Subject: Arc welding robot for our standard cells

We build welding cells for small sheet-metal and fan makers. We need a six-axis arc welding robot arm, 1,500 a year on a four-year contract, supplied with its wire feeding and torch. Our customers weld between clamps and inside drums, where supply lines catch, so please keep those lines out of the way.

The arm carries 6 kg, centred up to 140 mm ahead of the tool face and 90 mm off its axis. Reach is 1,437 mm from the swivel axis to the wrist centre. We need 200°/s at the three main axes, 380°/s at the next two and 550°/s at the last. Repeatability is ±0.1 mm. The base must swivel ±150°, and the torch must make a full turn each way.

Our pedestal has a flat plate 450 mm wide, with four M16 threads on a 300 mm square. It runs 250 mm ahead of the square's centre and 500 mm behind it. Our crane limits arm, feeder and torch together to 200 kg. Our tools have a 50 mm spigot, a 4 mm pin and M4 screws, for eight threads on a 58 mm circle.

The cabinet gives three-phase 200 V, 3,400 W for the motors. Welding takes 350 A at 35% duty, argon at 2 bar and 1.2 mm wire at 15 m/min. Expect spatter and grinding dust. ISO 10218-1 applies. Our fitters must be able to change any motor on site without parting the arm's links.

The robot should cost no more than €9,500 to make. We take it that you have the usual machining, grinding, sheet-metal, welding, moulding, painting, electronics and assembly shops, and suppliers of castings, forgings, extrusions, stampings, gears, bearings, drives, heat treatment and plating.

---

**What the reach and the 6 kg ask of each joint**

I split the reach into 160 mm from swivel to shoulder, 580 mm of upper arm and 697 mm from elbow to wrist. The last is the diagonal of a 205 mm rise and a 666 mm forearm.

The worst static case is the arm stretched out level. I allow 16 kg at 0.29 m from the shoulder, 29 kg for elbow and feeder at 0.67 m, 12 kg of forearm at 1.02 m, 4 kg of wrist at 1.34 m and the load at 1.58 m. That is 51 kg m, or 500 N m at J2. The same sum about J3 gives 166 N m. At J4 and J5 the load's centre lies up to √(0.30² + 0.09²) = 0.31 m off the axis, so it takes 6 × 9.81 × 0.31 = 18 N m and the wrist about 3 more. J4 also turns the one-sided forearm, whose mass lies an estimated 40 mm off its axis, mostly square to the load, and so needs about 25 N m. J6 sees 6 × 9.81 × 0.09 = 5.3 N m.

**Keeping the torch cable off the clamps**

The cable for current and gas is 18 mm thick. Outside the forearm it would swing into the clamps, so it runs through J4 and J6, which must be hollow. J4 also passes a 12 mm bundle of motor leads, so it needs more than 30 mm.

A hollow strain wave unit of size 20 has a bore of only 21 mm. A unit with a large enough bore would do, but two of them weigh on the €9,500. Instead, a small motor, a toothed belt and a hypoid gear set drive a hollow shaft in a crossed roller bearing. The guide tubes have bores of 47 mm at J4 and 35 mm at J6. J5 needs no cable way, so it gets the size 20 unit, and J6's 10 mm drive shaft passes through its bore.

The wire conduit stays outside, in an arch from feeder to torch. Inside, it would have to follow J5's tight bend, and the wire would drag. The price is that it can still catch, and that it limits J4 and J6.

The feeder rides on the elbow, which keeps the conduit short. On the pedestal it would spare J2 some load, but the wire would be pushed along the whole arm.

**One-sided links, with motors on the free side**

A forked shoulder would support the upper arm twice, but its second cheek would have to go round the J2 motor, which is 182 mm long. I put the upper arm on one side only. The reducers' own bearings carry it, and the J2 and J3 motors pull out on the other side. Elbow and wrist step back inward, so the wrist centre lies in the swivel's plane.

At J1 a motor on the axis would block the cables. It stands 108 mm to the side and drives a hollow reducer through gears of 24 and 84 teeth. All lines but the wire conduit rise through a 52 mm bore.

**Six drives, torque and speed**

| Axis | Motor | Ratio | Needed | Lasting torque | Motor speed at the axis's top speed |
|---|---|---|---|---|---|
| J1 | 1 kW | 113.75 | acceleration only | 430 N m | 4,266 of 4,500 rpm at 225°/s |
| J2 | 1.3 kW | 120 | 500 N m | 590 N m | 4,500 of 4,500 at 225°/s |
| J3 | 750 W | 120 | 166 N m | 228 N m | 4,500 of 6,000 at 225°/s |
| J4 | 150 W | 84 | about 25 N m | 25 N m | 5,950 of 6,000 at 425°/s |
| J5 | 150 W | 80 | 21 N m | 25 N m | 5,667 of 6,000 at 425°/s |
| J6 | 100 W | 54.7 | 5.3 N m | 9.5 N m | 5,731 of 6,000 at 629°/s |

J6's motor also turns when J5 moves, which brings it to 5,920 rpm.

Cycloidal reducers at J1 to J3 give little play and carry their links. The stretched arm puts about 605 N m of tilt on J1's main bearings. When J2 lifts it with its peak of 1,500 N m, that grows to an estimated 1,770, which is all that they are rated for (1,764). J1's peak of 1,220 N m tilts J2's bearings when the arm swings, against 2,000. The masses above make about 67 kg m² round J1. Reaching 225°/s in 0.25 s takes 67 × 3.93 / 0.25 = 1,050 N m, which is within the peak.

**Iron below the shoulder, aluminium above**

J2 has 90 N m in hand, which 7 kg at the wrist would use up. The four links beyond the shoulder are therefore A356 aluminium, hollow and heat treated to T6. At 1,500 a year a permanent die pays for itself, with sand cores for the hollows. Pressure die casting would need dearer tools, and its trapped gas doesn't suit the heat treatment.

Base and turret hardly load the motors. They are sand cast in iron, which is cheap and stiff. The pedestal's plate closes the base from below, so the base's drum needs no floor and the core comes out there.

Castings need draft, even walls and faces that the mill can reach. Each link's bearing and gear seats are cut from as few sides as possible. Three covers are moulded with 3 mm walls. Lids and brackets are laser-cut sheet.

The spur gears are hobbed to size and then nitrided. With no quench they keep their size and need no tooth grinding. One pinion cartridge serves J4 and J6, one motor plate serves three motors, and J4 and J5 share a motor type. All this helps the cost.

**Stopping a runaway arm**

Every axis motor has a spring-applied brake. J1 to J3 also have hard stops. A sleeve cushions a slow touch, and at full speed a steel pin bends. The J1 and J2 pins have a 22 mm neck, which yields at 22³ / 6 × 450 MPa = 800 N m. At J1, 413 J bend it by 413 / 800 rad, or 30°, and the pin is then renewed. The stretched and loaded arm may bring about 520 J, or 37°. Round J2 it has about 49 kg m², which brings 49 × 3.93² / 2 = 378 J to that stop, or 27°. Rotors and motor torque add to both, gravity adds to J2's, and all have to be worked out. Both have to be tested. J2's stop tilts J1's main bearings with 32 kN × 0.132 m = 4.2 kN m, over twice their rating. J1's stop tilts J2's bearings with up to 27 kN × 0.134 m = 3.6 kN m, nearly twice theirs. Both reducers must be checked afterwards. A bearing that breaks would let the arm fall, so safe stopping is missed as yet. Thinner necks must cut both tilts to what the reducers' makers allow for a single blow. Held to the ratings, the necks would have 16.4 mm at J2 and 18 mm at J1. Even without those additions they would bend by 378 / 331 rad, or 65°, and by 520 / 437 rad, or 68°, where either pin could slip past its lug. So the makers' figures are needed first, and necks, pin lengths and lugs have to be worked out to them. The same test must cover the wider bend. The wrist axes have software limits only.

**350 A, gas and wire on a moving arm**

A 50 mm² cable climbs outside a sheet guard on the upper arm and ends on a brass terminal behind J4. A laminate plate insulates the terminal, and a silicone boot covers it. From there the torch cable goes through J4, along the forearm's open side and through J6, and a rotary joint at its front end keeps J4 and J6 from twisting it. The J4 leads do twist: 190° over 560 mm is 340° a metre, in cable made for 360. In the J1 tube all lines twist by 170°, drawn within 110 mm, or 1,545° a metre. At 360 they need 170 / 360 = 0.47 m free, which has to be found in base and turret.

Beyond -160° of J3 the welding cable would rest on the upper arm, and a worn jacket would arc to it. The controller therefore ends J3's range at -160°. The hard stop lies about 21° further, so only a runaway arm gets there, and the jacket is checked after one.

The feed motor turns at 270 rpm. Through 22 and 37 teeth, rolls of 36.6 mm feed 18 m of wire a minute. Feeder and torch stand on insulating plates, with bushes under their screws.

**Assembly and motor changes**

The J1 reducer is screwed into the turret, lowered onto the base and bolted from below. The upper arm follows with both its reducers, then elbow, J4 shaft, forearm and wrist, then harness, covers, torch cable, feeder and torch. A 4 mm gauge laid in a pair of notches sets each axis to zero. Two eyes on the turret take the sling.

The J1 motor lifts out upward. Those of J2 and J3 come out sideways, and the wrist motors come out on their slotted plates once covers, plugs and belts are off. The arm has to be propped first, since the brake leaves with its motor.

**Check against the brief**

- Payload: to be tested. On estimated link masses J4 needs all its 25 N m, and J1's bearings have nothing in hand at J2's peak. J2 needs 500 of 590 N m. J2's peak must be capped below 1,500 N m, and J4 needs a stronger motor unless weighed links spare it.
- Reach: met, 160 + 580 + 697 = 1,437 mm.
- Speeds: met, 225, 425 and 629°/s against 200, 380 and 550.
- Repeatability: to be tested, once the play of all gears has been added up at the torch.
- Swivel: missed as yet. The bare arm turns ±170° for your ±150°, but its lines lack the free length in J1 to twist so far. The wire conduit from the drum has to follow outside, which is to be tested.
- Full turn at the torch: the bare arm has ±400°, but the wire conduit narrows it. To be tested with the conduit on. If that can't follow ±360°, the wire must go inside.
- Lines out of the way: partly missed. The wire conduit is outside with the torch's control lead, and so are hose and welding cable along the upper arm. The torch cable bows out beside the forearm. Is there room for these lines in your cells, or shall we try the wire inside J4 and J6, at more cost and with drag at J5?
- Mass: about 170 kg of arm and an estimated 11 kg of feeder, stand and torch make 181 of 200 kg. The first robot must be weighed to prove it.
- Pedestal: met. The foot is 356 of 450 mm wide and reaches 178 of 250 mm ahead, its four 18 mm holes lie on the 300 mm square, and the base ends about 430 of 500 mm behind centre with its sockets.
- Tool face: met, with a 50 mm H7 bore, a 4 mm pin hole and eight M4 threads on 58 mm.
- Supply: 200 V met. The motors' ratings add up to 3,450 W at their shafts. At an estimated efficiency of 85% they draw 3,450 / 0.85 = 4,060 W, about 660 W too much, if all run at full rating together. The controller therefore caps their lasting draw at 3,400 W, which meets the power in the long run but may slow hard cycles. J2's peak alone is up to 1,500 × 3.93 = 5.9 kW at the joint. Can your cabinet briefly give that and the losses, or must peaks be capped too?
- Welding current, gas, spatter and dust: to be tested.
- Wire speed: met at the feeder, 18 m/min for your 15. The torch's own feed motor is to be tested.
- Motor changes: met. All six come off by their own screws, none of which holds a link.
- ISO 10218-1: missed as yet, since a blow on a stop could break a reducer's bearings. The rest is to be tested, with the bending stops.
- Cost: not costed, so it must be priced against the €9,500. The belt and hypoid drives, iron castings and shared parts serve it.
- Volume: the castings and moulded covers are chosen for 1,500 a year. Suppliers have yet to confirm 6,000 in four years.

Some weak spots remain:

- The hypoid sets' ratings still need the supplier's word.
- The turret may show shrinkage at its heavy places, and some of its edges must be filed by hand. Lifting eyes or the J1 stop pin could tear out of poor iron, so the foundry feeds or chills it there, and first castings are sawn up to prove it.
- Its 182 mm H7 reducer seat is hard to mill so closely and must be gauged.
- The belt cover may show slight sink marks.
- Some fixed leads in base and turret bend at one to three diameters. Motor leads at 200 V are among them. The cable maker's least radius is missed, so all must be laid anew to it, which may take a roomier turret.

The model that follows lacks the thinner stop necks, the free length for J1's twist, J2's lower peak and the leads laid anew. It can't be released until all four are worked out, sawn turrets have shown sound iron and you have answered on the supply lines and the peak power.

design.py (build123d, millimetres) builds the pieces and their assembly, and ends with product, the parts list, where each made piece names the folder of its shop programs. Its other words: bodies: what moves as one, the first standing still; joins: how the copies of a body hold; joints: a tree, each at 0 in the pose drawn; couples: gears, screws, belts and cables; cables: drawn only; order: each copy with the way it comes from, and how far; show: about six seconds of the product at work; stands: false if it is held, hung or bolted down; mounted: what a wall, door or bench holds; yearly: how many are made in a year; spec: the ratings, loads, sizes and flows of such a product; drives: what moves each axis; tools: tool points with their payload; unit: two parts of one bought reducer or screw; tolerances: datums, sizes and fits that matter, by piece. Part 1 of 6:

FILE: design.py
"""Six-axis arc welding robot: 6 kg, 1437 mm reach, hollow wrist, wire feeder on the elbow, pull torch."""

import functools
import math
from collections import defaultdict, namedtuple
from contextlib import contextmanager

from build123d import *


# ---------------------------------------------------------------- ways of stating sizes
# A face is named by the way it looks ("+X" ... "-Z"). A spot on it is (y, z), (x, z) or (x, y); a level is the third coordinate.
# An outline is a list of circles (u, v, r), anticlockwise, with tangents between them; a negative r is a hollow bend.
# A section of a round piece is a list of (radius, z) or (radius, z, chamfer).

Flat = namedtuple("Flat", "face outline level stock")
Bore = namedtuple("Bore", "face at d top floor cored lead boss", defaults=(0, 0, 0))  # a boss is left standing in its middle
Notch = namedtuple("Notch", "face start end top floor")
Holes = namedtuple("Holes", "face at d top depth pitch through", defaults=(0, True))
Bend = namedtuple("Bend", "start end angle radius")  # what lies left of the line is folded
Gear = namedtuple("Gear", "module teeth width backlash", defaults=(0.06,))  # each tooth is thinned by the backlash
PITCH = {3: 0.5, 4: 0.7, 5: 0.8, 6: 1, 8: 1.25, 10: 1.5, 12: 1.75, 14: 2}
CLEAR = {3: 3.4, 4: 4.5, 5: 5.5, 6: 6.6, 8: 9, 10: 11, 16: 18}
CAP_HEAD = {3: (5.5, 2.5), 4: (7, 3), 5: (8.5, 4), 6: (10, 5), 8: (13, 6), 10: (16, 8)}  # ISO 4762: head, key
BUTTON_HEAD = {3: (5.7, 2), 4: (7.6, 2.5), 5: (9.5, 3), 8: (14, 5)}  # ISO 7380: head, key
HEX_HEAD = {6: (10, 4), 10: (16, 6.4)}  # ISO 4017: across flats, height
CENTRE = [(0, 0)]
DRAFT, DRILL_POINT, BEND_K, NOTCH_WIDTH = 1.5, 140, 0.38, 4
DOWELS, DOWEL_PLAY = {4: 10, 6: 16, 8: 20}, 0.1  # ISO 2338, by diameter: length. Half is tight in one piece, half slips into the other
SLIP, TIGHT = 0.04, 0.09  # on the diameter of a spigot, and of a press fit


def polar(r, angle, about=(0, 0)):
    return about[0] + r * math.cos(math.radians(angle)), about[1] + r * math.sin(math.radians(angle))


def circle_of(n, pcd, start=0, about=(0, 0)):
    return [polar(pcd / 2, start + 360 * k / n, about) for k in range(n)]


def grid(us, vs):
    return [(u, v) for u in us for v in vs]


def shifted(spots, by):
    return [(u + by[0], v + by[1]) for u, v in spots]


def oblong(u0, u1, v0, v1, r):
    return [(u0 + r, v0 + r, r), (u1 - r, v0 + r, r), (u1 - r, v1 - r, r), (u0 + r, v1 - r, r)]


def corners(*points):
    """The outline of a polygon (u, v, corner radius)."""
    out = []
    for before, (u, v, r), after in zip(points[-1:] + points[:-1], points, points[1:] + points[:1]):
        a, b = (Vector(p[0] - u, p[1] - v).normalized() for p in (before, after))
        centre = Vector(u, v) + (a + b) * (r / abs(a.cross(b).Z) if r else 0)
        out.append((centre.X, centre.Y, math.copysign(r, b.cross(a).Z)))
    return out


def tapped(face, at, d, top, depth, through=False, pitch=None):
    return Holes(face, at, d, top, depth, pitch or PITCH[d], through)


def grease_port(face, at, top, depth):
    return tapped(face, at, 10, top, depth, True, 1)


def grease_outlet(axis, face, spot, top, reach):
    """A long hole into a gear room, tapped at its mouth for a taper plug."""
    return {f"{axis} outlet": Holes(face, [spot], 9, top, reach), f"{axis} outlet thread": grease_port(face, [spot], top, 10)}


def dowel_holes(face, at, d, top, play=0):
    return Holes(face, at, d + play, top, DOWELS[d] / 2 + 1, 0, False)


def zero_notch(face, centre, angle, inner, outer, top, depth=4):
    """One of the two notches across a joint. With the axis at zero, a 4 mm gauge lies in both."""
    return Notch(face, polar(inner, angle, centre), polar(outer, angle, centre), top, top - depth if face[0] == "+" else top + depth)


def clip_reach(d):
    """From a P-clip's screw to the middle of its bundle."""
    return d / 2 + CLIP_BAND + 5


def belt_centres(teeth, small, large, pitch=3):
    run = pitch * (teeth - (small + large) / 2) / 4
    return run + math.sqrt(run**2 - ((large - small) * pitch / math.pi) ** 2 / 8)


# ---------------------------------------------------------------- axes
SHOULDER_X, SHOULDER_Z, UPPER_ARM, ELBOW_RISE, FOREARM, FLANGE_X = 160, 430, 580, 205, 666, 160
POSE = {"J1": 31, "J2": -2, "J3": 23, "J4": -26, "J5": 52, "J6": 25}
RANGE = {"J1": (-170, 170), "J2": (-90, 155), "J3": (-160, 85), "J4": (-190, 190), "J5": (-110, 130), "J6": (-400, 400)}
ARM_Y = -97  # inner face of the upper arm, where both reducers seat
SHOULDER, ELBOW, WRIST, ROLL = (SHOULDER_X, SHOULDER_Z), (0, UPPER_ARM), (FOREARM, 0), (0, ELBOW_RISE)

# ---------------------------------------------------------------- bought drive units
# Motors: flange face on z = 0, shaft up. Lengths of stator, brake and encoder. The power and the encoder socket look along +x: thread, mouth.
Motor = namedtuple("Motor", "name frame pilot pcd screw flange lengths shaft reach key sockets grams")
SERVO = "AC servo motor {} at most, 200 V, with 24 V spring brake {} N m and absolute encoder"
TIGHT_SERVO = SERVO + ", oil seal fitted"  # for the motors whose shafts stand in a grease room
J1_MOTOR = Motor(TIGHT_SERVO.format("1 kW, 4.8 N m, 4500 rpm", 8), 110, 95, 130, 8, 12, (108, 36, 28), 19, 40, 6, ((23, (66, 14, -126)), (12, (56, 0, -158))), 6100)
J2_MOTOR = Motor(TIGHT_SERVO.format("1.3 kW, 6.2 N m, 4500 rpm", 13.7), 130, 110, 145, 8, 12, (106, 36, 40), 22, 55, 6, ((23, (74, -10, -124)), (12, (66, 0, -162))), 8400)
J3_MOTOR = Motor(TIGHT_SERVO.format("750 W, 2.39 N m, 6000 rpm", 3.2), 80, 70, 90, 5, 8, (104, 36, 26), 19, 40, 6, ((17, (48, 0, -122)), (12, (44, 0, -152))), 3100)
WRIST_MOTOR = Motor(SERVO.format("150 W, 0.48 N m, 6000 rpm", 0.6), 40, 30, 46, 4, 6, (76, 30, 20), 8, 25, 0, ((12, (18, -7, -125)), (8, (18, 10, -125))), 800)  # J4 and J5
J6_MOTOR = Motor(SERVO.format("100 W, 0.32 N m, 6000 rpm", 0.4), 40, 30, 46, 4, 6, (62, 30, 20), 8, 25, 0, ((12, (-9, -7, -120)), (8, (-9, 8, -117.5))), 680)
PILOT_HEIGHT, COLLAR_HEIGHT = 3, 4
KEYS = {6: (28, 3.5, 2.8), 3: (8, 1.8, 1.4)}  # DIN 6885, by width: length, depth in the shaft and in the hub
PLUGS = {23: (26, 38), 17: (21, 34), 12: (15, 28), 8: (10, 16)}  # thread: body diameter, length
PLUG_THREAD = 6

# Cycloidal reducers: the case's flange seats on z = 0 and the carrier's face looks up.
Cycloid = namedtuple("Cycloid", "name ratio od flange pcd count screw pilot below above carrier face carrier_pcd carrier_count carrier_screw sleeve grams")
J1_REDUCER = Cycloid("hollow cycloidal reducer 50C, 32.5 to 1, 490 N m, main bearings for 1764 N m", 32.5, 222, 18, 204, 8, 8, 182, 18, 46, 160, 50, 118, 12, 10, 76, 14600)
J2_REDUCER = Cycloid("cycloidal reducer 60N, 120 to 1, 600 N m, main bearings for 2000 N m", 120, 183, 18, 168, 12, 8, 151, 17, 38, 134, 47, 86, 12, 10, 36, 8900)
J3_REDUCER = Cycloid("cycloidal reducer 25N, 120 to 1, 245 N m, main bearings for 784 N m", 120, 133, 14, 123, 16, 5, 113, 16, 35, 98, 44, 54, 10, 8, 29, 3800)
CASE_SPOTS = {r: circle_of(r.count, r.pcd, 180 / r.count) for r in (J1_REDUCER, J2_REDUCER, J3_REDUCER)}
CARRIER_SPOTS = {r: circle_of(r.carrier_count, r.carrier_pcd) for r in CASE_SPOTS}
CARRIER_DOWELS, CARRIER_DOWEL_PLAY = {J1_REDUCER: [(72, 0)], J2_REDUCER: [(-58, 0)], J3_REDUCER: circle_of(2, 84)}, 0.16

# Strain wave unit, size 20, hollow: its flange seats on z = 0 and the output looks up.
WAVE_OD, WAVE_FLANGE, WAVE_BODY, WAVE_DEPTH, WAVE_OUT_D, WAVE_OUT_Z = 95, 8, 74, 25.5, 62, 19
WAVE_BORE, WAVE_SHAFT, WAVE_IN_D, WAVE_IN_Z, WAVE_RATIO = 21, 26, 34, -31.5, 50
WAVE_SPOTS, WAVE_OUT_SPOTS, WAVE_IN_SPOTS, WAVE_DOWEL = circle_of(12, 84), circle_of(8, 46, 22.5), circle_of(6, 27.5), [(-24, 0)]

# Hollow joints J4 and J6: z = 0 is the housing's mouth. Bearing and seal: bore, outside, width, and the rollers' circle. Inside
Hollow = namedtuple("Hollow", "bearing seal bore nose cap_d cap_h cap_spots cap_screw cap_seat ring_d ring_spots ring_screw")
J4_FACE, J6_FACE, ROOT_X = 192, 127, 217
J4 = Hollow((80, 120, 16, 99), (100, 120, 12), 54, ROOT_X - J4_FACE, 164, 21, circle_of(8, 142, 22.5), 6, 13, 108, circle_of(8, 67), 5)
J6 = Hollow((60, 90, 13, 74.2), (70, 90, 10), 42, FLANGE_X - J6_FACE, 112, 15, circle_of(6, 101, 30), 4, 8, 80, circle_of(8, 51), 4)
CAP_SPIGOT, CAP_PLAY, RING_SPIGOT, RING_WEB, RING_HEIGHT, RING_SHIM = 3, 0.12, 3, 10, 16, 0.5
TUBE_END, TUBE_GAP, O_RING_Z, O_RING_CORD, TUBE_RING_CORD = 6, 0.3, 1, 1.5, 2.5
CLAMP_GAP, CAP_RING_CORNER = 0.3, 2.1  # cap and ring gear stand off so far, and so clamp their rings; the corner that holds the cap's O-ring
BALL_BEARINGS = {"7200": (10, 18.3, 30, 9), "6800": (10, 12.9, 19, 5), "688": (8, 10.6, 16, 5)}  # bore, inner ring, outside, width
J1_SEAL, PINION_SEAL, CROSS_SEAL = (60, 80, 8), (8, 32, 7), (10, 16, 4)

# Hypoid pinions have two spiral teeth: their hand, the ring gear's teeth, their pitch and tip radius, how deep they mesh, and where they start in the cartridge's frame.
# Their lead angles are 7.3 and 7.4 degrees, so the meshes pass 68% (J4) and 70% (J6) at a friction of 0.08.
# Each runs in two 7200 B angular contact bearings, back to back. J4's thrust is 1.0 kN at rated torque, which gives 800 million turns,
# and 2.4 kN at the peak, 0.4 of the static rating. Four to six teeth of the ring gear share that force, at about 180 MPa in their roots.
Spiral = namedtuple("Spiral", "hand teeth pitch r mesh start")
J4_SPIRAL, J6_SPIRAL = Spiral(1, 63, 2.5, 7, 1.5, -31), Spiral(-1, 41, 2.54, 7, 1.62, -33)
SPIRAL_STARTS, SPIRAL_LENGTH, SPIRAL_CREST, SPIRAL_FLANK, SPIRAL_CLEAR, SPIRAL_PLAY = 2, 13, 0.24, 20, 0.2, 0.06  # the crest as a share of the pitch; lapped flanks have less play
PINION_BEARINGS, PINION_SPACER, PINION_NUT_Z, PINION_NUT, PINION_THREAD_END, PINION_SEAL_Z = (-8, 6), (1, 6), 15, (18, 5.2), 24.5, 25

# Belts: 3GT, 9 wide. A pulley's hub end lies on z = 0.
BELT_PITCH, BELT_WIDTH, BELT_LAND, BELT_BACK, LARGE_TEETH = 3, 9, 0.38, 0.8, 48
PULLEY_HUB, PULLEY_WIDTH, PULLEY_GAP = 5.5, 12, 6  # the gap lies between a motor's face and its pulley
PULLEY_BORE, SHAFT_FLAT = 8, 3.5  # one set screw bears on a flat so far from the shaft's axis
BELTS = {"J4": (95, 18), "J5": (268, 30), "J6": (297, 18)}  # teeth of the belt and of the motor's pulley
SPAN = {j: belt_centres(n, small, LARGE_TEETH) for j, (n, small) in BELTS.items()}
MOTOR_PLATE, MOTOR_PLATE_T, MOTOR_PLATE_SLOTS, SLOT_TRAVEL = oblong(-23, 23, -38.5, 23, 4), 4, grid((-13, 13), [-32]), 5
SMALL_MOTOR_SPOTS = circle_of(2, WRIST_MOTOR.pcd, 45)

# ---------------------------------------------------------------- base
DECK_Z, DECK_TOP = 192, 254  # under and upper face of the turret's deck
CARRIER_Z = DECK_Z - J1_REDUCER.face
STOCK, BASE_R, BASE_WALL, FOOT_H, BOX_END, BOX_H = 3, 162, 8, 24, -405, 132
FOOT, ANCHORS = oblong(-178, 178, -178, 178, 28), grid((-150, 150), (-150, 150))
BASE_BOX = oblong(BOX_END - 50, -100, -92, 92, 22)  # runs on into the core's print
BOX_CHAMFER = 1  # cast round the panel's face, where the chamfer mill doesn't reach
BASE_DECK_Z = CARRIER_Z - 20  # seat of the carrier's screws
PANEL, PANEL_T, PANEL_SPOTS = oblong(-86, 86, 4, 128, 8), 3, grid((-77, 77), (14, 66, 118))
PANEL_PORTS = {"power": ((-33, 82), 48), "signal": ((26, 92), 24), "welding": ((36, 46), 24), "gas": ((-6, 40), 12)}  # spot, thread
EARTH_SPOT, BASE_EARTH_AT = (-50, 34), polar(41, -135)
BASE_CUTS = {
    "sole": Flat("-Z", oblong(-460, 250, -250, 250, 10), 0, STOCK),
    "screw seat": Bore("-Z", CENTRE, 148, BASE_DECK_Z - STOCK, BASE_DECK_Z, 52),
    "rim": Flat("+Z", [(0, 0, 220)], DECK_Z - 2, STOCK),
    "register face": Bore("+Z", CENTRE, 190, CARRIER_Z + 6, CARRIER_Z + 3, 52),
    "carrier register": Bore("+Z", CENTRE, J1_REDUCER.carrier, CARRIER_Z + 3, CARRIER_Z, 52, 0.5),
    "tube seat": Bore("+Z", CENTRE, 58, CARRIER_Z, BASE_DECK_Z - 4, 52, 0.5),
    "carrier holes": Holes("+Z", CARRIER_SPOTS[J1_REDUCER], CLEAR[10], CARRIER_Z, 23),
    "dowel hole": dowel_holes("+Z", CARRIER_DOWELS[J1_REDUCER], 8, CARRIER_Z),
    "zero notch": zero_notch("+Z", (0, 0), -90, 146, 160, DECK_Z - 2),
    "earth thread": tapped("-Z", [BASE_EARTH_AT], 6, BASE_DECK_Z, 12),
    "drain holes": Holes("+Z", circle_of(4, 260, 45), 6.6, CARRIER_Z - 2, 14),
    "box threads": tapped("+Z", grid([-340], (-66, -36)), 6, BOX_H, BASE_WALL, True),  # for the user's cable clamp
    "anchor seats": Bore("+Z", ANCHORS, 36, FOOT_H + 2, FOOT_H),
    "anchor holes": Holes("-Z", ANCHORS, CLEAR[16], 0, FOOT_H + 2),
    "panel face": Flat("-X", oblong(-140, 140, -50, 180, 10), BOX_END, STOCK),
    "panel threads": tapped("-X", PANEL_SPOTS, 5, BOX_END, 11),
}
J1_TUBE = [(26, -18, 0.5), (29 + TIGHT / 2, -18, 0.8), (29 + TIGHT / 2, 0), (30, 0), (30, 104, 1.5), (26, 104, 1)]
J1_LAND = (84, 104)  # the tube is hardened from and to here, where the seal runs

# ---------------------------------------------------------------- turret
J1_PINION, J1_GEAR, GEAR_Z = Gear(2, 24, 16, 0.07), Gear(2, 84, 14, 0.07), DECK_Z + 22  # seats and pilots let the centres close by 0.13 at most, and the backlash lasts to 0.19
J1_MOTOR_AT = (0, J1_GEAR.module * (J1_GEAR.teeth + J1_PINION.teeth) / 2)
J1_GEAR_BORE, J1_GEAR_WEB, J1_GEAR_SPOTS = 70, 7, circle_of(6, 84)
J2_MOTOR_Y, J3_MOTOR_Y, SKIRT_Y = -20, -27, ARM_Y + 2
J2_SCREW_Y, J3_SCREW_Y = J2_MOTOR_Y - 15, J3_MOTOR_Y - 15
DECK_R, SHOULDER_R, TURRET_WALL, BUTTRESS_Y, MOTOR_PAD_Y = 159, 106, 9, 42, 167
DECK_TAIL = corners((-186, J2_MOTOR_Y, 0), (-183, -95, 40), (-60, -95, 0), (-60, 95, 0), (-182, 95, 40))
UPRIGHT = [(-42, 211, 16), (152, 211, 16), (274, 220, -104), (*SHOULDER, SHOULDER_R - 3), (-42, 388, -60), (-42, 312, 16)]
BUTTRESS = [(-42, 211, 16), (170, 211, 16), (196, 334, 22), (56, 334, 22), (-42, 388, -60), (-42, 312, 16)]
UPRIGHT_ROOM = corners((-48, 250, 8), (158, 250, 8), (184, 322, 8), (110, 326, 30), (62, 352, 10), (0, 316, 20), (-12, 304, 8), (-48, 304, 8))
HOSE_WINDOW, LEAD_WINDOW, TAIL_WINDOW = oblong(13, 120, 262, 314, 20), oblong(104, 168, 276, 318, 16), oblong(-80, -30, 262, 302, 10)
HOSE_PLATE, HOSE_PLATE_Y, HOSE_PLATE_SPOTS = oblong(-2, 136, 260, 319, 6), SKIRT_Y + 4, grid((6, 128), (280, 308))
HOSE_START_AT, WELD_GROMMET_AT, HOSE_D, WELD_D = (82, 286), (33, 288), 32, 16
# The robot is lifted by the eye on the shoulder's crown, with J2 at 10, J3 at 85 and J5 at -90 degrees. Its centre of mass, at (136, -12, 406), then hangs
# 165 under the ring, and the sling passes 30 behind the elbow. A second leg to the rear eye steadies it.
REAR_EYE_AT, REAR_EYE_Z, CROWN_EYE_AT, CROWN_EYE_Z = (-33, -58), 326, (135, -12), 544  # the crown's eye
J1_BUFFER_AT, SHOULDER_LUGS = (134, 0), (-72, 195.5)  # the lugs stop J2
HOOD, HOOD_H, HOOD_SPOTS = corners((-180, -92, 42), (-68, -92, 24), (-68, 92, 24), (-180, 92, 42)), 66, [(-120, -86), (-174, 0), (-138, 86)]
HOOD_GATE, GATE_RELIEF = (-69.5, 50), 0.8  # a dimple in the casting clears each cover's gate
BOARD, BOARD_T, BOARD_SPOTS, BOARD_LIFT = oblong(-25, 25, -18, 18, 2), 1.6, grid((-20.5, 20.5), [0]), 8
BOARD_INLET, BOARD_BATTERY, BOARD_LINK, BOARD_OUTLETS = (-8, -13), (-12, 0), (11, 0), [(-16, 13), (0, 13), (16, 13), (16, -13)]
BATTERY_SIZE, BATTERY_SPOTS = (26, 16, 30), grid((-17, 17), [0])
TURRET_BOARD_AT, BATTERY_AT = (-138, 20), (-124, -52)
# Leads enter the hood and the motor box through split square grommets, which grip them. Holes: (across, up, diameter)
ENTRY, ENTRY_GROOVE, FRONT_DOOR_AT, SIDE_DOOR_AT = 26, 5, (-70.2, -7), (-106, 89.8)
FRONT_DOOR_LINES, SIDE_DOOR_LINES = [(-4, 17, 11), (6.5, 19, 6), (6.5, 11, 5), (-4, 7, 2.5)], [(3.5, 10, 11), (-6, 10, 5)]
DECK_CLIP_AT, DECK_CLIP_D = (-90, 108), 16  # holds the J1 motor's leads
# Stops of J1 to J3: a ductile pin, pressed to the floor of a deep seat, wears a urethane sleeve that meets a cast lug. The sleeve cushions a slow touch.
# In a run at full speed the pin's neck bends, which takes up the energy and limits the force; the pin is then renewed. At a flow stress of 450 MPa:
#   J1 413 J: 800 N m on a lever of 30, 27 kN, bent 30 degrees, 135 MPa in the iron seat
#   J2 295 J: 800 N m on a lever of 25, 32 kN, bent 21 degrees, 149 MPa in the aluminium seat
#   J3 65 J: 370 N m on a lever of 14, 26 kN, bent 10 degrees, 154 MPa in the aluminium seat
Stop = namedtuple("Stop", "name depth neck reach")
MAIN_STOP, ELBOW_STOP, STOP_LEVER = Stop("Stop pin", 50, 22, 40), Stop("Elbow stop pin", 36, 17, 21), {"J1": 30, "J2": 25, "J3": 14}
STOP_SHANK, STOP_TIGHT, STOP_BOSS_R, STOP_D, BUFFER_D, BUFFER_H = 30, 0.04, 24, 16, 24, 13
BASE_LUG, BASE_PLINTH = [(-165, 0, 9), (-104, 0, 9)], [(-150, 0, 26), (-120, 0, 26)]
STOP_RIB = [(100, 0, 40), (170, 0, 40)]  # it holds the J1 stop pin under the deck, between the reducer's seat and the skirt
TURRET_CUTS = {
    "underside": Flat("-Z", oblong(-260, 240, -230, 230, 10), DECK_Z, 2 * STOCK),
    "gear room": Bore("-Z", CENTRE, J1_REDUCER.pilot - 1, DECK_Z, DECK_Z + 39, 174),
    "reducer seat": Bore("-Z", CENTRE, J1_REDUCER.pilot, DECK_Z, DECK_Z + J1_REDUCER.below + 1, J1_REDUCER.pilot - 1, 1),
    "seal seat": Bore("-Z", CENTRE, J1_SEAL[1], DECK_Z + 39, DECK_Z + 48, 66, 1),
    "reducer threads": tapped("-Z", CASE_SPOTS[J1_REDUCER], 8, DECK_Z, 20),
    "stop seat": Bore("-Z", [J1_BUFFER_AT], STOP_SHANK, DECK_Z, DECK_Z + MAIN_STOP.depth, 0, 0.5),
    "J1 zero notch": zero_notch("-Z", (0, 0), -90, 146, 162, DECK_Z),
    "tooling holes": Holes("-Z", [(72, -112), (100, 88), (-44, -126)], 6.6, DECK_TOP - 13, 19),
    "tail deck": Flat("+Z", oblong(-215, -64, -175, 175, 11), DECK_TOP, 6),
    "motor deck": Flat("+Z", oblong(-90, 60, 50, 185, 11), DECK_TOP, 6),
    "J1 motor pilot": Bore("+Z", [J1_MOTOR_AT], J1_MOTOR.pilot, DECK_TOP, DECK_TOP - 4, 0, 0.5),
    "pinion room": Bore("+Z", [J1_MOTOR_AT], 58, DECK_TOP - 4, DECK_Z + 10),
    "J1 motor threads": tapped("+Z", circle_of(4, J1_MOTOR.pcd, 45, J1_MOTOR_AT), 8, DECK_TOP, 16),
    "gate relief": Bore("+Z", [HOOD_GATE], 9, DECK_TOP, DECK_TOP - GATE_RELIEF),
    "hood threads": tapped("+Z", HOOD_SPOTS, 4, DECK_TOP, 9),
    "board threads": tapped("+Z", shifted(BOARD_SPOTS, TURRET_BOARD_AT) + shifted(BATTERY_SPOTS, BATTERY_AT), 3, DECK_TOP, 8),
    "clip threads": tapped("+Z", [DECK_CLIP_AT], 5, DECK_TOP, 13, True),
    "grease port": grease_port("+Z", [(-79, -30)], DECK_TOP, 23),
    "rear eye seat": Bore("+Z", [REAR_EYE_AT], 32, REAR_EYE_Z + 10, REAR_EYE_Z),
    "crown eye seat": Bore("+Z", [CROWN_EYE_AT], 32, CROWN_EYE_Z + 4, CROWN_EYE_Z),
    "rear eye thread": tapped("+Z", [REAR_EYE_AT], 12, REAR_EYE_Z, 26, True),
    "crown eye thread": tapped("+Z", [CROWN_EYE_AT], 12, CROWN_EYE_Z, 24),
    "skirt": Flat("-Y", [(*SHOULDER, 130)], SKIRT_Y, STOCK),
    "reducer room": Bore("-Y", [SHOULDER], J2_REDUCER.od + 4, SKIRT_Y, ARM_Y + J2_REDUCER.face - 5, 178, 1),
    "carrier register": Bore("-Y", [SHOULDER], J2_REDUCER.carrier, ARM_Y + J2_REDUCER.face - 5, ARM_Y + J2_REDUCER.face, 0, 0.5),
    "dowel hole": dowel_holes("-Y", shifted(CARRIER_DOWELS[J2_REDUCER], SHOULDER), 8, ARM_Y + J2_REDUCER.face),
    "stop reliefs": Bore("-Y", [polar(134, a + way * 3, SHOULDER) for a, way in zip(SHOULDER_LUGS, (1, -1))], 36, SKIRT_Y, ARM_Y + STOP_LEVER["J2"]),  # room for the pin's neck to bend
    "J2 zero notch": zero_notch("-Y", SHOULDER, 0, 91, 108, SKIRT_Y),
    "hose plate threads": tapped("-Y", HOSE_PLATE_SPOTS, 4, HOSE_PLATE_Y, 9, True),
    "J2 motor face": Flat("+Y", oblong(20, 300, SHOULDER_Z - 70, SHOULDER_Z + 69, 11), J2_MOTOR_Y, STOCK),
    "J2 motor pilot": Bore("+Y", [SHOULDER], J2_MOTOR.pilot, J2_MOTOR_Y, J2_SCREW_Y, 0, 0.5),
    "shaft way": Bore("+Y", [SHOULDER], 44, J2_SCREW_Y, ARM_Y + J2_REDUCER.face - 1),
    "carrier holes": Holes("+Y", shifted(CARRIER_SPOTS[J2_REDUCER], SHOULDER), CLEAR[10], J2_SCREW_Y, 15),
    "J2 motor threads": tapped("+Y", circle_of(4, J2_MOTOR.pcd, 45, SHOULDER), 8, J2_MOTOR_Y, 16),
    **grease_outlet("J1", "+Y", (0, DECK_Z + 16), MOTOR_PAD_Y, 32),
    **grease_outlet("J2", "+X", (-29, SHOULDER_Z), SHOULDER_X + SHOULDER_R, 53),
}

# ---------------------------------------------------------------- upper arm: J2 at the origin, z along the arm
ARM_OUT_Y, HUB_Y, ARM_WALL, SHOULDER_HUB_R, ELBOW_HUB_R, DIE_STOCK = -165, -138, 7, 100, 72, 2
ARM_ROWS = [  # z, back edge, front edge, outer face
    (-24, -84, 84, -128), (45, -103, 68, -158), (114, -114, 40, -165), (183, -122, 25, -165), (252, -125, 18, -165),
    (321, -124, 19, -165), (390, -119, 25, -165), (459, -107, 38, -165), (528, -83, 56, -158), (597, -56, 58, -128)]
ARM_SCOOPS = [((-28, -24), 72, 80), (ELBOW, 66, 40)]  # centre, radius, rise
ARM_CORE_HOLES, ARM_CORE_D = [(-50, 180), (-53, 300), (-44, 420)], 56
ARM_BOSSES = [(-108, 124), (14, 146), (-99, 462), (16, 434)]
GUARD_SPOTS = [(-82, 178), (-24, 178), (-72, 405), (-14, 405)]
ARM_STOPS, ARM_FIXING_AT = {"J2": (polar(132, 94), MAIN_STOP), "J3": (polar(90, -123, ELBOW), ELBOW_STOP)}, (-100, 196)
ARM_CUTS = {
    "hub faces": Flat("+Y", oblong(-200, 200, -170, 720, 10), ARM_Y, DIE_STOCK),
    "J2 seat": Bore("+Y", CENTRE, J2_REDUCER.pilot, ARM_Y, ARM_Y - 20, 144, 1),
    "J3 seat": Bore("+Y", [ELBOW], J3_REDUCER.pilot, ARM_Y, ARM_Y - 20, 106, 1),
    "J2 threads": tapped("+Y", CASE_SPOTS[J2_REDUCER], 8, ARM_Y, 19),
    **{f"{axis} stop seat": Bore("+Y", [at], STOP_SHANK, ARM_Y, ARM_Y - stop.depth, 0, 0.5) for axis, (at, stop) in ARM_STOPS.items()},
    "J2 zero notch": zero_notch("+Y", (0, 0), 0, 94, 103, ARM_Y),
    "J3 zero notch": zero_notch("+Y", ELBOW, 90, 68, 75, ARM_Y),
    "fixing thread": tapped("+Y", [ARM_FIXING_AT], 10, ARM_Y - 1, ARM_WALL, True),  # for the user's fittings
    "J3 threads": tapped("+Y", shifted(CASE_SPOTS[J3_REDUCER], ELBOW), 5, ARM_Y, 13),
    "boss faces": Flat("-Y", oblong(-200, 100, 50, 540, 10), ARM_OUT_Y - 3, DIE_STOCK),
    "guard threads": tapped("-Y", GUARD_SPOTS, 5, ARM_OUT_Y - 3, 14, True),
    "boss threads": tapped("-Y", ARM_BOSSES, 6, ARM_OUT_Y - 3, 8),
    "grease ports": grease_port("-Y", CENTRE + [ELBOW], HUB_Y, 14),
}
GUARD_POST, GUARD_T = 36, 3
GUARD_Y = ARM_OUT_Y - 3 - GUARD_POST
GUARD = corners((-90, 120, 10), (-20, 120, 10), (-14, 185, 100), (-14, 300, 300), (2, 446, 0), (2, 462, 0), (6, 520, 10), (-72, 520, 10), (-78, 462, 0), (-78, 446, 0), (-92, 300, 300))
GUARD_BEND = Bend((-100, 454), (20, 454), 12, GUARD_T)
GUARD_CLIPS, GUARD_SPARE, CLIP_BAND = [(-38, 136), (-18, 502)], [(-80, 136)], 2.3

# ---------------------------------------------------------------- elbow housing: J3 at the origin, x along the forearm
ELBOW_SIDE_Y, ELBOW_FAR_Y, ELBOW_WALL, BELT_CASE_Y, SHELF_Z, J4_REAR = -74, 54, 7, 90, 82, 52
ELBOW_BODY = corners((-128, 12, 12), (0, 12, 12), (30, -60, 12), (76, -60, 16), (167, 36, 20), (171, 190, 12), (112, 190, 14), (53, 118, 40), (16, 86, 30), (-128, 86, 12))
ELBOW_ROOM = corners((60, -50, 6), (73, -50, 8), (158, 40, 14), (160, 130, 8), (76, 130, 10), (60, 110, 10))
ELBOW_WINDOW = corners((92, -14, 6), (153, 48, 10), (155, 126, 10), (84, 126, 10), (76, 104, 10), (92, 66, 20))
SIDE_LID = corners((84, -36, 10), (164, 42, 14), (166, 137, 8), (122, 137, 10), (108, 176, 6), (56, 114, 10), (82, 62, 30))
SIDE_LID_Y, SIDE_LID_SPOTS, LID_T = ELBOW_SIDE_Y - 2, [(124, 11), (160, 131), (105, 160), (67, 112)], 2
MOTOR_BAY = corners((-150, -110, 10), (52, -110, 10), (52, 102, 7), (14, 66, 24), (-56, 66, 14), (-56, 20, 10), (-150, 20, 10))
BAY_POCKET = corners((-44, 47, 5), (47, 47, 5), (47, 91, 5), (16, 62, 24), (-44, 62, 5))
PAD_POCKET = oblong(135, 167, ELBOW_RISE + 40, ELBOW_RISE + 75, 5)
ROOM_LOBES = [(corners((82, 110, 5), (152, 110, 5), (163, 150, 5), (96, 150, 5), (82, 132, 5)), 33, BELT_CASE_Y + 22), (corners((80, 122, 5), (160, 122, 5), (163, 151, 5), (96, 151, 5)), -63, -34)]
ELBOW_BARREL_R, ROLL_BARRELS = 78, [(128, J4_FACE + DIE_STOCK + 2, 84, 4), (62, 150, 70, 12), (J4_REAR - DIE_STOCK - 1, 80, 47, 8)]  # from, to, radius, edge
ELBOW_LUGS = (-23, 42)  # stops of J3
SCREW_RING = (36, 69, 3)  # bore, outside, thickness: it spreads the force of the J3 carrier's screws on the aluminium
CHEEK, CHEEK_ROOT = (corners((x, z, 4), (187, 92, 8), (187, 136, 6), (x, 136, 6)) for x, z in ((167, 46), (157, 23)))
ROLL_PAD_Y, ROLL_BOSS_X, ROLL_BOSS_Z = -90, 90, ELBOW_RISE + 76
ROLL_PORT_AT, ROLL_PORT_Y = (98, ELBOW_RISE + 42), -66
ROLL_PORT_LENGTH, ROLL_PORT_POCKET = 21, 14  # the port ends square, on the floor of a cast pocket in the gear room
TAIL_POCKET, TAIL_LID, TAIL_Y, TAIL_SPOTS = oblong(-114, -72, 29, 62, 8), oblong(-125, -61, 23, 79, 8), 84, [(-117, 70), (-69, 70), (-120, 34)]
J4_OFFSET, J4_CARTRIDGE_Y, J4_BELT_ANGLE = 20, 68, 242
J4_PINION_AT = (J4_FACE - CAP_SPIGOT - J4.bearing[2] - RING_SHIM - RING_HEIGHT + J4_SPIRAL.mesh - J4_SPIRAL.r, ELBOW_RISE - J4_OFFSET)
J4_MOTOR_AT = polar(SPAN["J4"], J4_BELT_ANGLE, J4_PINION_AT)
J4_WINDOW = [(*polar(v, J4_BELT_ANGLE + 90, polar(u, J4_BELT_ANGLE, J4_MOTOR_AT)), r) for u, v, r in oblong(-24, 24, -22, 22, 5)]
J4_PLATE_SPOTS = [polar(v, J4_BELT_ANGLE - 90, polar(u, J4_BELT_ANGLE, J4_MOTOR_AT)) for u, v in MOTOR_PLATE_SLOTS]  # the slots run along the belt
BELT_CASE = [(J4_MOTOR_AT[0] - 12, 76, 26), (J4_MOTOR_AT[0] + 14, 76, 26), (*J4_PINION_AT, 41), (J4_MOTOR_AT[0] - 12, 124, 26)]
BELT_COVER_H, BELT_COVER_SPOTS = 34, [(J4_MOTOR_AT[0], 57), polar(34, -30, J4_PINION_AT), polar(34, 130, J4_PINION_AT)]
BELT_COVER_GATE = polar(39.5, 0, J4_PINION_AT)
CARTRIDGE_PCD, CARTRIDGE_D, CARTRIDGE_R = 48, 40, 19
CARTRIDGE = [(14.995, -8, 0.3), (CARTRIDGE_D / 2 - SLIP / 2, -8, 0.5), (CARTRIDGE_D / 2 - SLIP / 2, 0), (28, 0, 0.3), (28, 5, 0.5), (CARTRIDGE_R, 5), (CARTRIDGE_R, 32, 1), (PINION_SEAL[1] / 2, 32, 0.5),
             (PINION_SEAL[1] / 2, PINION_SEAL_Z), (14.995, PINION_SEAL_Z, 0.3), (14.995, PINION_SPACER[1]), (12.5, PINION_SPACER[1]), (12.5, PINION_SPACER[0]), (14.995, PINION_SPACER[0])]
CARTRIDGE_HOLES = Holes("+Z", circle_of(4, CARTRIDGE_PCD, 45), CLEAR[4], 5, 5)
STAND_SPOTS = grid((-104, -22), (-20, 20))
TERMINAL_TILT = 30  # about J4: the welding cable leaves upward, and has room to bend where the upper arm passes it
TERMINAL_SPOTS, TERMINAL_PLATE_SPOTS = ([polar(38, a + turn) for a in (15, 165)] for turn in (0, TERMINAL_TILT))
ELBOW_BOARD_AT, ELBOW_BLOCK_AT, GROMMET_AT, LEAD_HOLE_AT, HOSE_END_AT = (112, 55), (124, 49), (118, 22), (-14, 116), (139, 90)
# The plug block stands on two cast bosses behind the lid's window, so that each plug goes straight in: those of J3, J4, feeder, J5 and J6
BLOCK_SIZE, BLOCK_EAR, BLOCK_SPOTS, BLOCK_PLUG, BLOCK_PLUGS_AT = (78, 22, 20), 4, grid((-46, 46), [0]), (13, 19, 14), (-32, -16, 0, 16, 32)
BLOCK_Y, BLOCK_ANGLE = 17, 62
BLOCK_BOSSES = [polar(u, BLOCK_ANGLE, ELBOW_BLOCK_AT) for u, _ in BLOCK_SPOTS]
LEAD_BOSS_X, LEAD_BUSH, LEAD_CLIP_AT, LEAD_CLIP_D = 34, (18, 22, 27), (-8, 0), 12  # the bush's bore, outside and length
HOSE_END_PITCH, HOSE_BORE, GROMMET_HOLE, CLINCH_NUT, CLINCH_POST = 52, 28, 25, 5.4, 4.2
HOSE_LINES, INSERT_LENGTH = {15: (0, 5.3), 7: (-8, -4.5), 6: (8.5, -4), 5.5: (0.5, -7.5), 2.5: (-11, 4)}, 10  # by diameter: a rubber insert grips them at each end of the hose


def hollow_cuts(joint, at, face, floor, rear):
    """Mouth, bearing seat, tube face, tube seat and cap threads of a hollow joint, all cut from the front."""
    seat = face - CAP_SPIGOT - joint.bearing[2]
    return {
        "mouth": Flat("+X", [(*at, joint.cap_d / 2 + 45)], face, 2 * DIE_STOCK),
        "bearing seat": Bore("+X", [at], joint.bearing[1], face, seat, joint.ring_d + 5, CAP_RING_CORNER - CLAMP_GAP),
        "tube face": Bore("+X", [at], joint.bore + 10, floor + DIE_STOCK, floor, joint.bore - 4),
        "tube seat": Bore("+X", [at], joint.bore + 2, floor, rear, joint.bore - 4, 0.5),
        "cap threads": tapped("+X", shifted(joint.cap_spots, at), joint.cap_screw, face, 2.5 * joint.cap_screw),
    }


J4_FLOOR, J6_FLOOR, J6_REAR = 70, 83, 77
ELBOW_CUTS = {
    "skirt": Flat("-Y", [(0, 0, 120)], SKIRT_Y, DIE_STOCK),
    "reducer room": Bore("-Y", CENTRE, J3_REDUCER.od + 4, SKIRT_Y, ARM_Y + J3_REDUCER.face - 5, 130, 1),
    "carrier register": Bore("-Y", CENTRE, J3_REDUCER.carrier, ARM_Y + J3_REDUCER.face - 5, ARM_Y + J3_REDUCER.face, 0, 0.5),
    "carrier holes": Holes("-Y", CARRIER_SPOTS[J3_REDUCER], CLEAR[8], ARM_Y + J3_REDUCER.face, 15),
    "J3 motor threads": tapped("-Y", circle_of(4, J3_MOTOR.pcd, 45), 5, ARM_Y + J3_REDUCER.face, 28, True),
    "dowel holes": dowel_holes("-Y", CARRIER_DOWELS[J3_REDUCER], 8, ARM_Y + J3_REDUCER.face),
    "J3 zero notch": zero_notch("-Y", (0, 0), 90, 66, 79, SKIRT_Y),
    "lid face": Flat("-Y", corners((80.5, -39, 12), (168.5, 27, 7), (168.5, 147, 7), (124, 150, 7), (122, 192, 7), (100, 192, 7), (42, 114, 7), (78, 62, 7)), SIDE_LID_Y, DIE_STOCK),
    "lid threads": tapped("-Y", SIDE_LID_SPOTS, 4, SIDE_LID_Y, 10),
    "plug seat": Bore("-Y", [ROLL_PORT_AT], 24, ROLL_PORT_Y - DIE_STOCK, ROLL_PORT_Y),
    "grease port": grease_port("-Y", [ROLL_PORT_AT], ROLL_PORT_Y, ROLL_PORT_LENGTH),
    "side threads": tapped("-Y", grid([167], (ELBOW_RISE - 9, ELBOW_RISE + 24)), 5, ROLL_PAD_Y, 8),
    "block threads": tapped("-Y", BLOCK_BOSSES, 4, BLOCK_Y, 10),
    **grease_outlet("J3", "-Z", (0, -34), -ELBOW_BARREL_R, 45),
    "belt case face": Flat("+Y", oblong(20, 250, 0, 290, 10), BELT_CASE_Y, DIE_STOCK),
    "tail face": Flat("+Y", oblong(-180, -10, -30, 130, 10), TAIL_Y, DIE_STOCK),
    "J3 motor face": Flat("+Y", oblong(-46, 46, -46, 46, 11), J3_MOTOR_Y, DIE_STOCK),
    "J3 motor pilot": Bore("+Y", CENTRE, J3_MOTOR.pilot, J3_MOTOR_Y, J3_SCREW_Y, 0, 0.5),
    "shaft way": Bore("-Y", CENTRE, 34, ARM_Y + J3_REDUCER.face, J3_SCREW_Y + 1),
    "cartridge face": Bore("+Y", [J4_PINION_AT], 58, BELT_CASE_Y, J4_CARTRIDGE_Y),
    "cartridge seat": Bore("+Y", [J4_PINION_AT], CARTRIDGE_D, J4_CARTRIDGE_Y, 36, 0, 0.5),
    "cartridge threads": tapped("+Y", circle_of(4, CARTRIDGE_PCD, 45, J4_PINION_AT), 4, J4_CARTRIDGE_Y, 8.2),
    "gate relief": Bore("+Y", [BELT_COVER_GATE], 9, BELT_CASE_Y, BELT_CASE_Y - GATE_RELIEF),
    "belt case threads": tapped("+Y", BELT_COVER_SPOTS + J4_PLATE_SPOTS, 4, BELT_CASE_Y, 9),
    "tail threads": tapped("+Y", TAIL_SPOTS, 4, TAIL_Y, 10),
    "grommet hole": Holes("+Y", [GROMMET_AT], 22, ELBOW_FAR_Y, ELBOW_WALL + 1),
    **hollow_cuts(J4, ROLL, J4_FACE, J4_FLOOR, J4_REAR - 4),
    "J4 zero notch": zero_notch("+X", ROLL, 180, 83, 93, J4_FACE, 6),
    "chin recess": Flat("+X", oblong(-44, 40, 99, 117, 6), 184, 4),
    "rear face": Flat("-X", [(*ROLL, 70)], J4_REAR, 2 * DIE_STOCK),
    "terminal threads": tapped("-X", shifted(TERMINAL_SPOTS, ROLL), 5, J4_REAR, 10),
    "lead hole": Holes("-X", [LEAD_HOLE_AT], LEAD_BUSH[1], LEAD_BOSS_X - 1, 45),
    "tail hole": Holes("-Y", [(-93, 45)], 6.6, ELBOW_SIDE_Y, 14),
    "vent": Holes("+Y", [(106, 39)], 6.6, ELBOW_FAR_Y, ELBOW_WALL + 1),
    "shelf": Flat("+Z", oblong(-155, 4, -100, 110, 11), SHELF_Z, 6),
    "stand threads": tapped("+Z", STAND_SPOTS, 6, SHELF_Z, 11),
    "clip thread": tapped("+Z", [LEAD_CLIP_AT], 5, SHELF_Z, 10),
    "pad face": Flat("+Z", oblong(80, 220, -90, 90, 10), ELBOW_RISE + 95, 2 * DIE_STOCK),
    "pad threads": tapped("+Z", grid((138, 162), (-18, 18)), 6, ELBOW_RISE + 95, 11),
    "boss seat": Bore("+Z", [(ROLL_BOSS_X, 0)], 16, ROLL_BOSS_Z + DIE_STOCK, ROLL_BOSS_Z),
    "boss thread": tapped("+Z", [(ROLL_BOSS_X, 0)], 6, ROLL_BOSS_Z, 10),
    **grease_outlet("J4", "+Z", (150, 0), ELBOW_RISE + 95, 22),
}
TERMINAL_PLATE = corners((-44, -18, 7), (-29, -18, 6), (-24, -8, 8), (14, -8, 4), (36, 20, 10), (36, 34, 10), (20, 52, 10), (-52, 61, 9))
TERMINAL_PLATE_T, TERMINAL_HALF, TERMINAL_T = 8, 15, 24
TERMINAL, TERMINAL_SCREWS, TORCH_CABLE_AT, LUG_AT = oblong(-TERMINAL_HALF, TERMINAL_HALF, -6, 48, 3), grid((-9, 9), [42]), (0, 8), (0, 34)
# The stud's nut is tightened to 12 N m. That is 5 kN, which presses its disc spring flat and puts 60 MPa on the brass under the O-ring's groove.
STUD_D, STUD_THREAD, STUD_COLLAR, STUD_SPRING = 14, 12, oblong(-10, 10, -8.5, 8.5, 4), (12.2, 25, 1.5)
STUD_GAS_Z, STUD_RING_Z, STUD_END = 12, 5, 35  # depths in the terminal
STUD_RING_SEAT = (STUD_D + 2.3, 2.4)  # the rear O-ring goes in from behind, so neither ring passes the gas port
# A silicone boot, stretched over the terminal, covers all that is live. Its sleeve grips the welding cable, and the plastic gas fitting pins it on.
BOOT_WALL, BOOT_H, BOOT_SLEEVE, BOOT_STRETCH, BOOT_GAS_HOLE = 2.5, 40.5, 49, 1.1, 13  # drawn as moulded: it is 5% smaller than the terminal
CLIP_POST, WELD_CLIP_D = 20, 20
WELD_CLIP_AT = (6 - BOOT_SLEEVE, LUG_AT[1] + clip_reach(WELD_CLIP_D))  # a clip squeezes the sleeve's end onto the cable, and takes its pull and bending off the lug
Lug = namedtuple("Lug", "hole width palm reach tube bore barrel")  # the reach runs from the hole to the barrel's mouth
WELDING_LUG, EARTH_LUG = Lug(10.5, 18.5, 2.6, 36.75, 12.4, 9.8, 18), Lug(6.4, 10, 1.7, 18, 5.5, 3.8, 8)
POST_SEAT = CLIP_POST + WELD_CLIP_D / 2 + CLIP_BAND - TERMINAL_T - WELDING_LUG.tube / 2  # its depth puts the clip in line with the lug
TERMINAL_CUTS = {
    "screw threads": tapped("-Z", TERMINAL_SCREWS, 4, 0, 10),
    "stud seat": Bore("-Z", [TORCH_CABLE_AT], STUD_D, 0, TERMINAL_T + 0.3, 0, 0.8),
    "ring seat": Bore("+Z", [TORCH_CABLE_AT], STUD_RING_SEAT[0], TERMINAL_T, TERMINAL_T - STUD_RING_SEAT[1]),
    "lug thread": tapped("+Z", [LUG_AT], 10, TERMINAL_T, 16),
    "gas port": tapped("-X", [(TORCH_CABLE_AT[1], STUD_GAS_Z)], 8, -TERMINAL_HALF, 9.5, True, 1),
}
TERMINAL_PLATE_CUTS = {
    "housing holes": Holes("+Z", TERMINAL_PLATE_SPOTS, CLEAR[5], TERMINAL_PLATE_T, TERMINAL_PLATE_T),
    "terminal holes": Holes("+Z", TERMINAL_SCREWS, CLEAR[4], TERMINAL_PLATE_T, TERMINAL_PLATE_T),
    "screw seats": Bore("+Z", TERMINAL_SCREWS, 8.5, TERMINAL_PLATE_T, 3),
    "clip hole": Holes("+Z", [WELD_CLIP_AT], CLEAR[5], TERMINAL_PLATE_T, TERMINAL_PLATE_T),
    "post seat": Bore("-Z", [WELD_CLIP_AT], 10, 0, POST_SEAT),
    "collar window": Flat("+Z", [(u + TORCH_CABLE_AT[0], v + TORCH_CABLE_AT[1], r + 0.15) for u, v, r in STUD_COLLAR], -0.3, TERMINAL_PLATE_T),
}

# ---------------------------------------------------------------- wire feeder: origin on the front edge of its plate
FEEDER_Z, FEEDER_TILT, FEEDER_PLATE_T, FEEDER_PAD_T, FEEDER_FOOT_T, WIRE_Y, WIRE_Z = 200, 26, 6, 6, 7, -36, 78
FEEDER_PLATE, FEEDER_PAD = oblong(-216, -1, -70, 70, 8), oblong(-158, -2, -48, 48, 5)
FEEDER_SPOTS, PLATE_SPOTS = grid((-140, -14), (2, 32)), grid((-128, -36), (-57, 57))
STAND_T, STAND_HALF, STAND_FOOT, STAND_TOP, STAND_NOSE, STAND_EDGE, STAND_TOE = 3, 40, (-126, -2), (-156, 0), (36, 180), 70, 8
FEED_ROLLS, KNOB_REACH = (-103, -44), 44

KNOBS, FEED_MIDDLE = (FEED_ROLLS[0] - KNOB_REACH, FEED_ROLLS[1] + KNOB_REACH), sum(FEED_ROLLS) / 2
ROLL_GEAR, FEED_GEAR = Gear(1, 37, 5, 0.08), Gear(1, 22, 5, 0.08)  # the pinion drives both lower rolls, and each of them the roll above it
FEED_WALL, ROLL_R, ARM_PIVOT, VALVE_AT, INLET_U = (-25, -10), ROLL_GEAR.module * ROLL_GEAR.teeth / 2, (-16, 119), (-6, 102), -262
FEED_MOTOR_AT, ROLL_Y, ROLL_WIDTH, AXLE_D, AXLE_LENGTH = (FEED_MIDDLE, WIRE_Z - ROLL_R), FEED_WALL[0] - 0.3, 16, 10, 16.5
FEED_MOTOR_SPOTS, FEED_SCREW_Y = circle_of(3, 60, 90, FEED_MOTOR_AT), -19

# ---------------------------------------------------------------- forearm: x along J4, from the foot of J3
SEAM_Y, COVER_Y, BEAM_Y, BEAM_PARTING, WAVE_Y, BOX_Y, FOREARM_WALL, COVER_WALL, COVER_HOLE = -114, -141, -42, -72, -79, 46, 6, 3, 5.4
BEAM = [(*WRIST, 53), (390, 42, 60), (253, 90, 23), (246, -40, 16), (296, -34, 22), (346, -22, -25)]
BEAM_PLAN = [(200, -130), (740, -130), (740, WAVE_Y + DIE_STOCK), (600, WAVE_Y + DIE_STOCK), (530, BEAM_Y), (494, BEAM_Y), (270, 14), (200, 14)]  # x, y
KEEL = corners((280, -50, 6), (326, -64, 40), (590, -26, 6), (590, 20, 6), (280, 20, 6))
KEEL_LIP = corners((262, -54, 3), (326, -63, 40), (500, -38, 3), (500, -29, 3), (326, -53, 30), (262, -44, 3))
KEEL_POCKET = corners((328, -53, 6), (480, -31, 3), (334, -2, 8))
MOTOR_BOX, MOTOR_ROOM = corners((228, 41, 8), (376, 41, 8), (372, 104, 10), (228, 110, 24)), corners((250, 48, 8), (359, 48, 8), (359, 98, 8), (237, 98, 16), (237, 61, 8))
BOX_LID, BOX_LID_SPOTS = corners((232, 43, 6), (373, 43, 6), (369, 100, 8), (232, 107, 20)), [(238, 49), (365, 56), (364, 88)]
MOTOR_Z = 74
BOX_ENTRY_AT, BOX_ENTRY_LINES = (294, 45.6), [(4, 17, 5), (4, 7, 4), (-6, 7, 5), (-6, 17, 4)]  # power and encoder of J5, then of J6
J5_MOTOR_AT, J6_MOTOR_AT = ((FOREARM - math.sqrt(SPAN[j] ** 2 - MOTOR_Z**2), MOTOR_Z) for j in ("J5", "J6"))
J5_MOTOR_Y, J6_MOTOR_Y = -94, -107
RIBS = [(360, 8), (425, 92), (462, -10), (520, 76), (543, -23), (606, 60)]  # zigzag under the belts
WRIST_BOSS = [(720, -50, 10), (720, 56, 10), (646, 54, 12), (646, 0, 32), (640, -47, 12)]  # round the strain wave unit
COVER_SPOTS = [(243, -47), (362, 8), (540, -23), polar(46, -12, WRIST), (540, 69), (378, 95), (240, 30)]
COVER_GATE = polar(50.5, 0, WRIST)
COVER_ROUND, RECESS_ROUND, RECESS_DRAFT = COVER_WALL / 2, 1, 2  # corners inside the covers, and at the floor of their screw notches
ROOT_R, ROOT_SEAT, ROOT_SPIGOT, ROOT_SPOTS, ROOT_DOWEL = 88, 230, 62, circle_of(8, 76, 22.5), [(40, 0)]
ROOT_WEB = [(BEAM_PARTING, -56.5, 231, 281), (0, -58.5, 228, 279)]  # y, lower edge, back, front: it joins the root to the beam
HOOP_X, HOOP_WIDTH, HOOP_WALL, HOOP, HOOP_SPOTS = 514, 18, 4.5, oblong(BEAM_Y - 1, 42, -56, 56, 30), (-18, 18)
WRIST_GEAR, IDLER_GEAR, TRAIN_ANGLE, GEAR_HUB = Gear(1, 36, 7), Gear(1, 54, 7), -8, 9  # J6's train in the wrist
TRAIN_REACH = WRIST_GEAR.module * (WRIST_GEAR.teeth + IDLER_GEAR.teeth)
FOREARM_CUTS = {
    "J6 motor pad": Flat("-Y", oblong(J6_MOTOR_AT[0] - 28, J6_MOTOR_AT[0] + 34, 27, 100, 6), J6_MOTOR_Y, DIE_STOCK),
    "J5 motor pad": Flat("-Y", oblong(J5_MOTOR_AT[0] - 27, J5_MOTOR_AT[0] + 33, 27, 98, 6), J5_MOTOR_Y, 22),
    "cover threads": tapped("-Y", COVER_SPOTS, 4, SEAM_Y, 9),
    "J5 plate threads": tapped("-Y", shifted(MOTOR_PLATE_SLOTS, J5_MOTOR_AT), 4, J5_MOTOR_Y, 9),
    "J6 plate threads": tapped("-Y", shifted(MOTOR_PLATE_SLOTS, J6_MOTOR_AT), 4, J6_MOTOR_Y, 9),
    "lid face": Flat("+Y", oblong(232, 420, 36, 130, 11), BOX_Y, 48),
    "lid threads": tapped("+Y", BOX_LID_SPOTS, 4, BOX_Y, 10),
    "reducer face": Bore("+Y", [WRIST], 108, WAVE_Y + DIE_STOCK, WAVE_Y, 68),
    "reducer seat": Bore("+Y", [WRIST], WAVE_BODY, WAVE_Y, -106, 68, 0.6),
    "reducer threads": tapped("+Y", shifted(WAVE_SPOTS, WRIST), 3, WAVE_Y, 9),
    "J5 zero notch": zero_notch("+Y", WRIST, -90, 48, 56, WAVE_Y),
    "cartridge relief": Bore("+Y", [polar(TRAIN_REACH, TRAIN_ANGLE - RANGE["J5"][1], WRIST)], 2 * CARTRIDGE_R + 3, BEAM_PARTING + 2, -94),  # for the wrist bent right down
    "hoop seat": Flat("+Y", oblong(HOOP_X - 12, HOOP_X + 12, -66, 104, 11), BEAM_Y - 1, DIE_STOCK),
    "hoop threads": tapped("+Y", grid([HOOP_X], HOOP_SPOTS), 4, BEAM_Y - 1, 8),
    "tooling holes": Holes("-Y", [(298, -25), (486, 0)], 6.6, -54, 12),  # they vent the belts' room
    "root face": Flat("-X", [(0, 0, 140)], ROOT_X, 2 * DIE_STOCK + 1),
    "root bore": Bore("-X", CENTRE, J4.bore, ROOT_X, ROOT_SEAT + 3, 48),
    "root register": Bore("-X", CENTRE, ROOT_SPIGOT, ROOT_X, ROOT_X + 5, J4.bore, 0.6),
    "root holes": Holes("-X", ROOT_SPOTS, CLEAR[6], ROOT_X, ROOT_SEAT - ROOT_X + 2),
    "dowel hole": dowel_holes("-X", ROOT_DOWEL, 6, ROOT_X, DOWEL_PLAY),
    "J4 zero notch": zero_notch("-X", (0, 0), 180, 83, 91, ROOT_X, 6),
    "screw seat": Bore("-X", CENTRE, 88, ROOT_SEAT, ROOT_SEAT + 6),
}

# ---------------------------------------------------------------- wrist: J5 at the origin, x along J6
IDLER_AT, J6_PINION_AT = (polar(k * TRAIN_REACH / 2, TRAIN_ANGLE) for k in (1, 2))
WRIST_Y, WRIST_LID_Y, GEAR_FLOOR_Y, GEAR_Y, WRIST_R, TWIST_R = WAVE_Y + WAVE_OUT_Z, -34, -51, -43, 51, 57
WRIST_ARM = [(0, 0, WRIST_R), (*J6_PINION_AT, 31), (90, 22, 14)]
GEAR_ROOM = [(0, 0, 29), (*IDLER_AT, 29)]
GREASE_POCKET = [(58, 10, 6), (61, 23, 6)]
WRIST_EYE_AT, TWIST_BOSSES, TWIST_BOSS_Y = (54, 47), grid([110], (-35, 35)), 52  # a cable tie goes through the eye
REGISTER_Y, SEAL_BOSS = WRIST_Y - 2.4, 20  # the boss holds the cross shaft's seal inside the strain wave unit's bore
WRIST_LID, WRIST_LID_SPOTS = [(0, 0, 48), (74, -39, 4), (74, 32, 4)], [(-40, 0), (-13, 38), (-13, -38), (40, 34), (34, -40), (73, 14), (70, -29)]
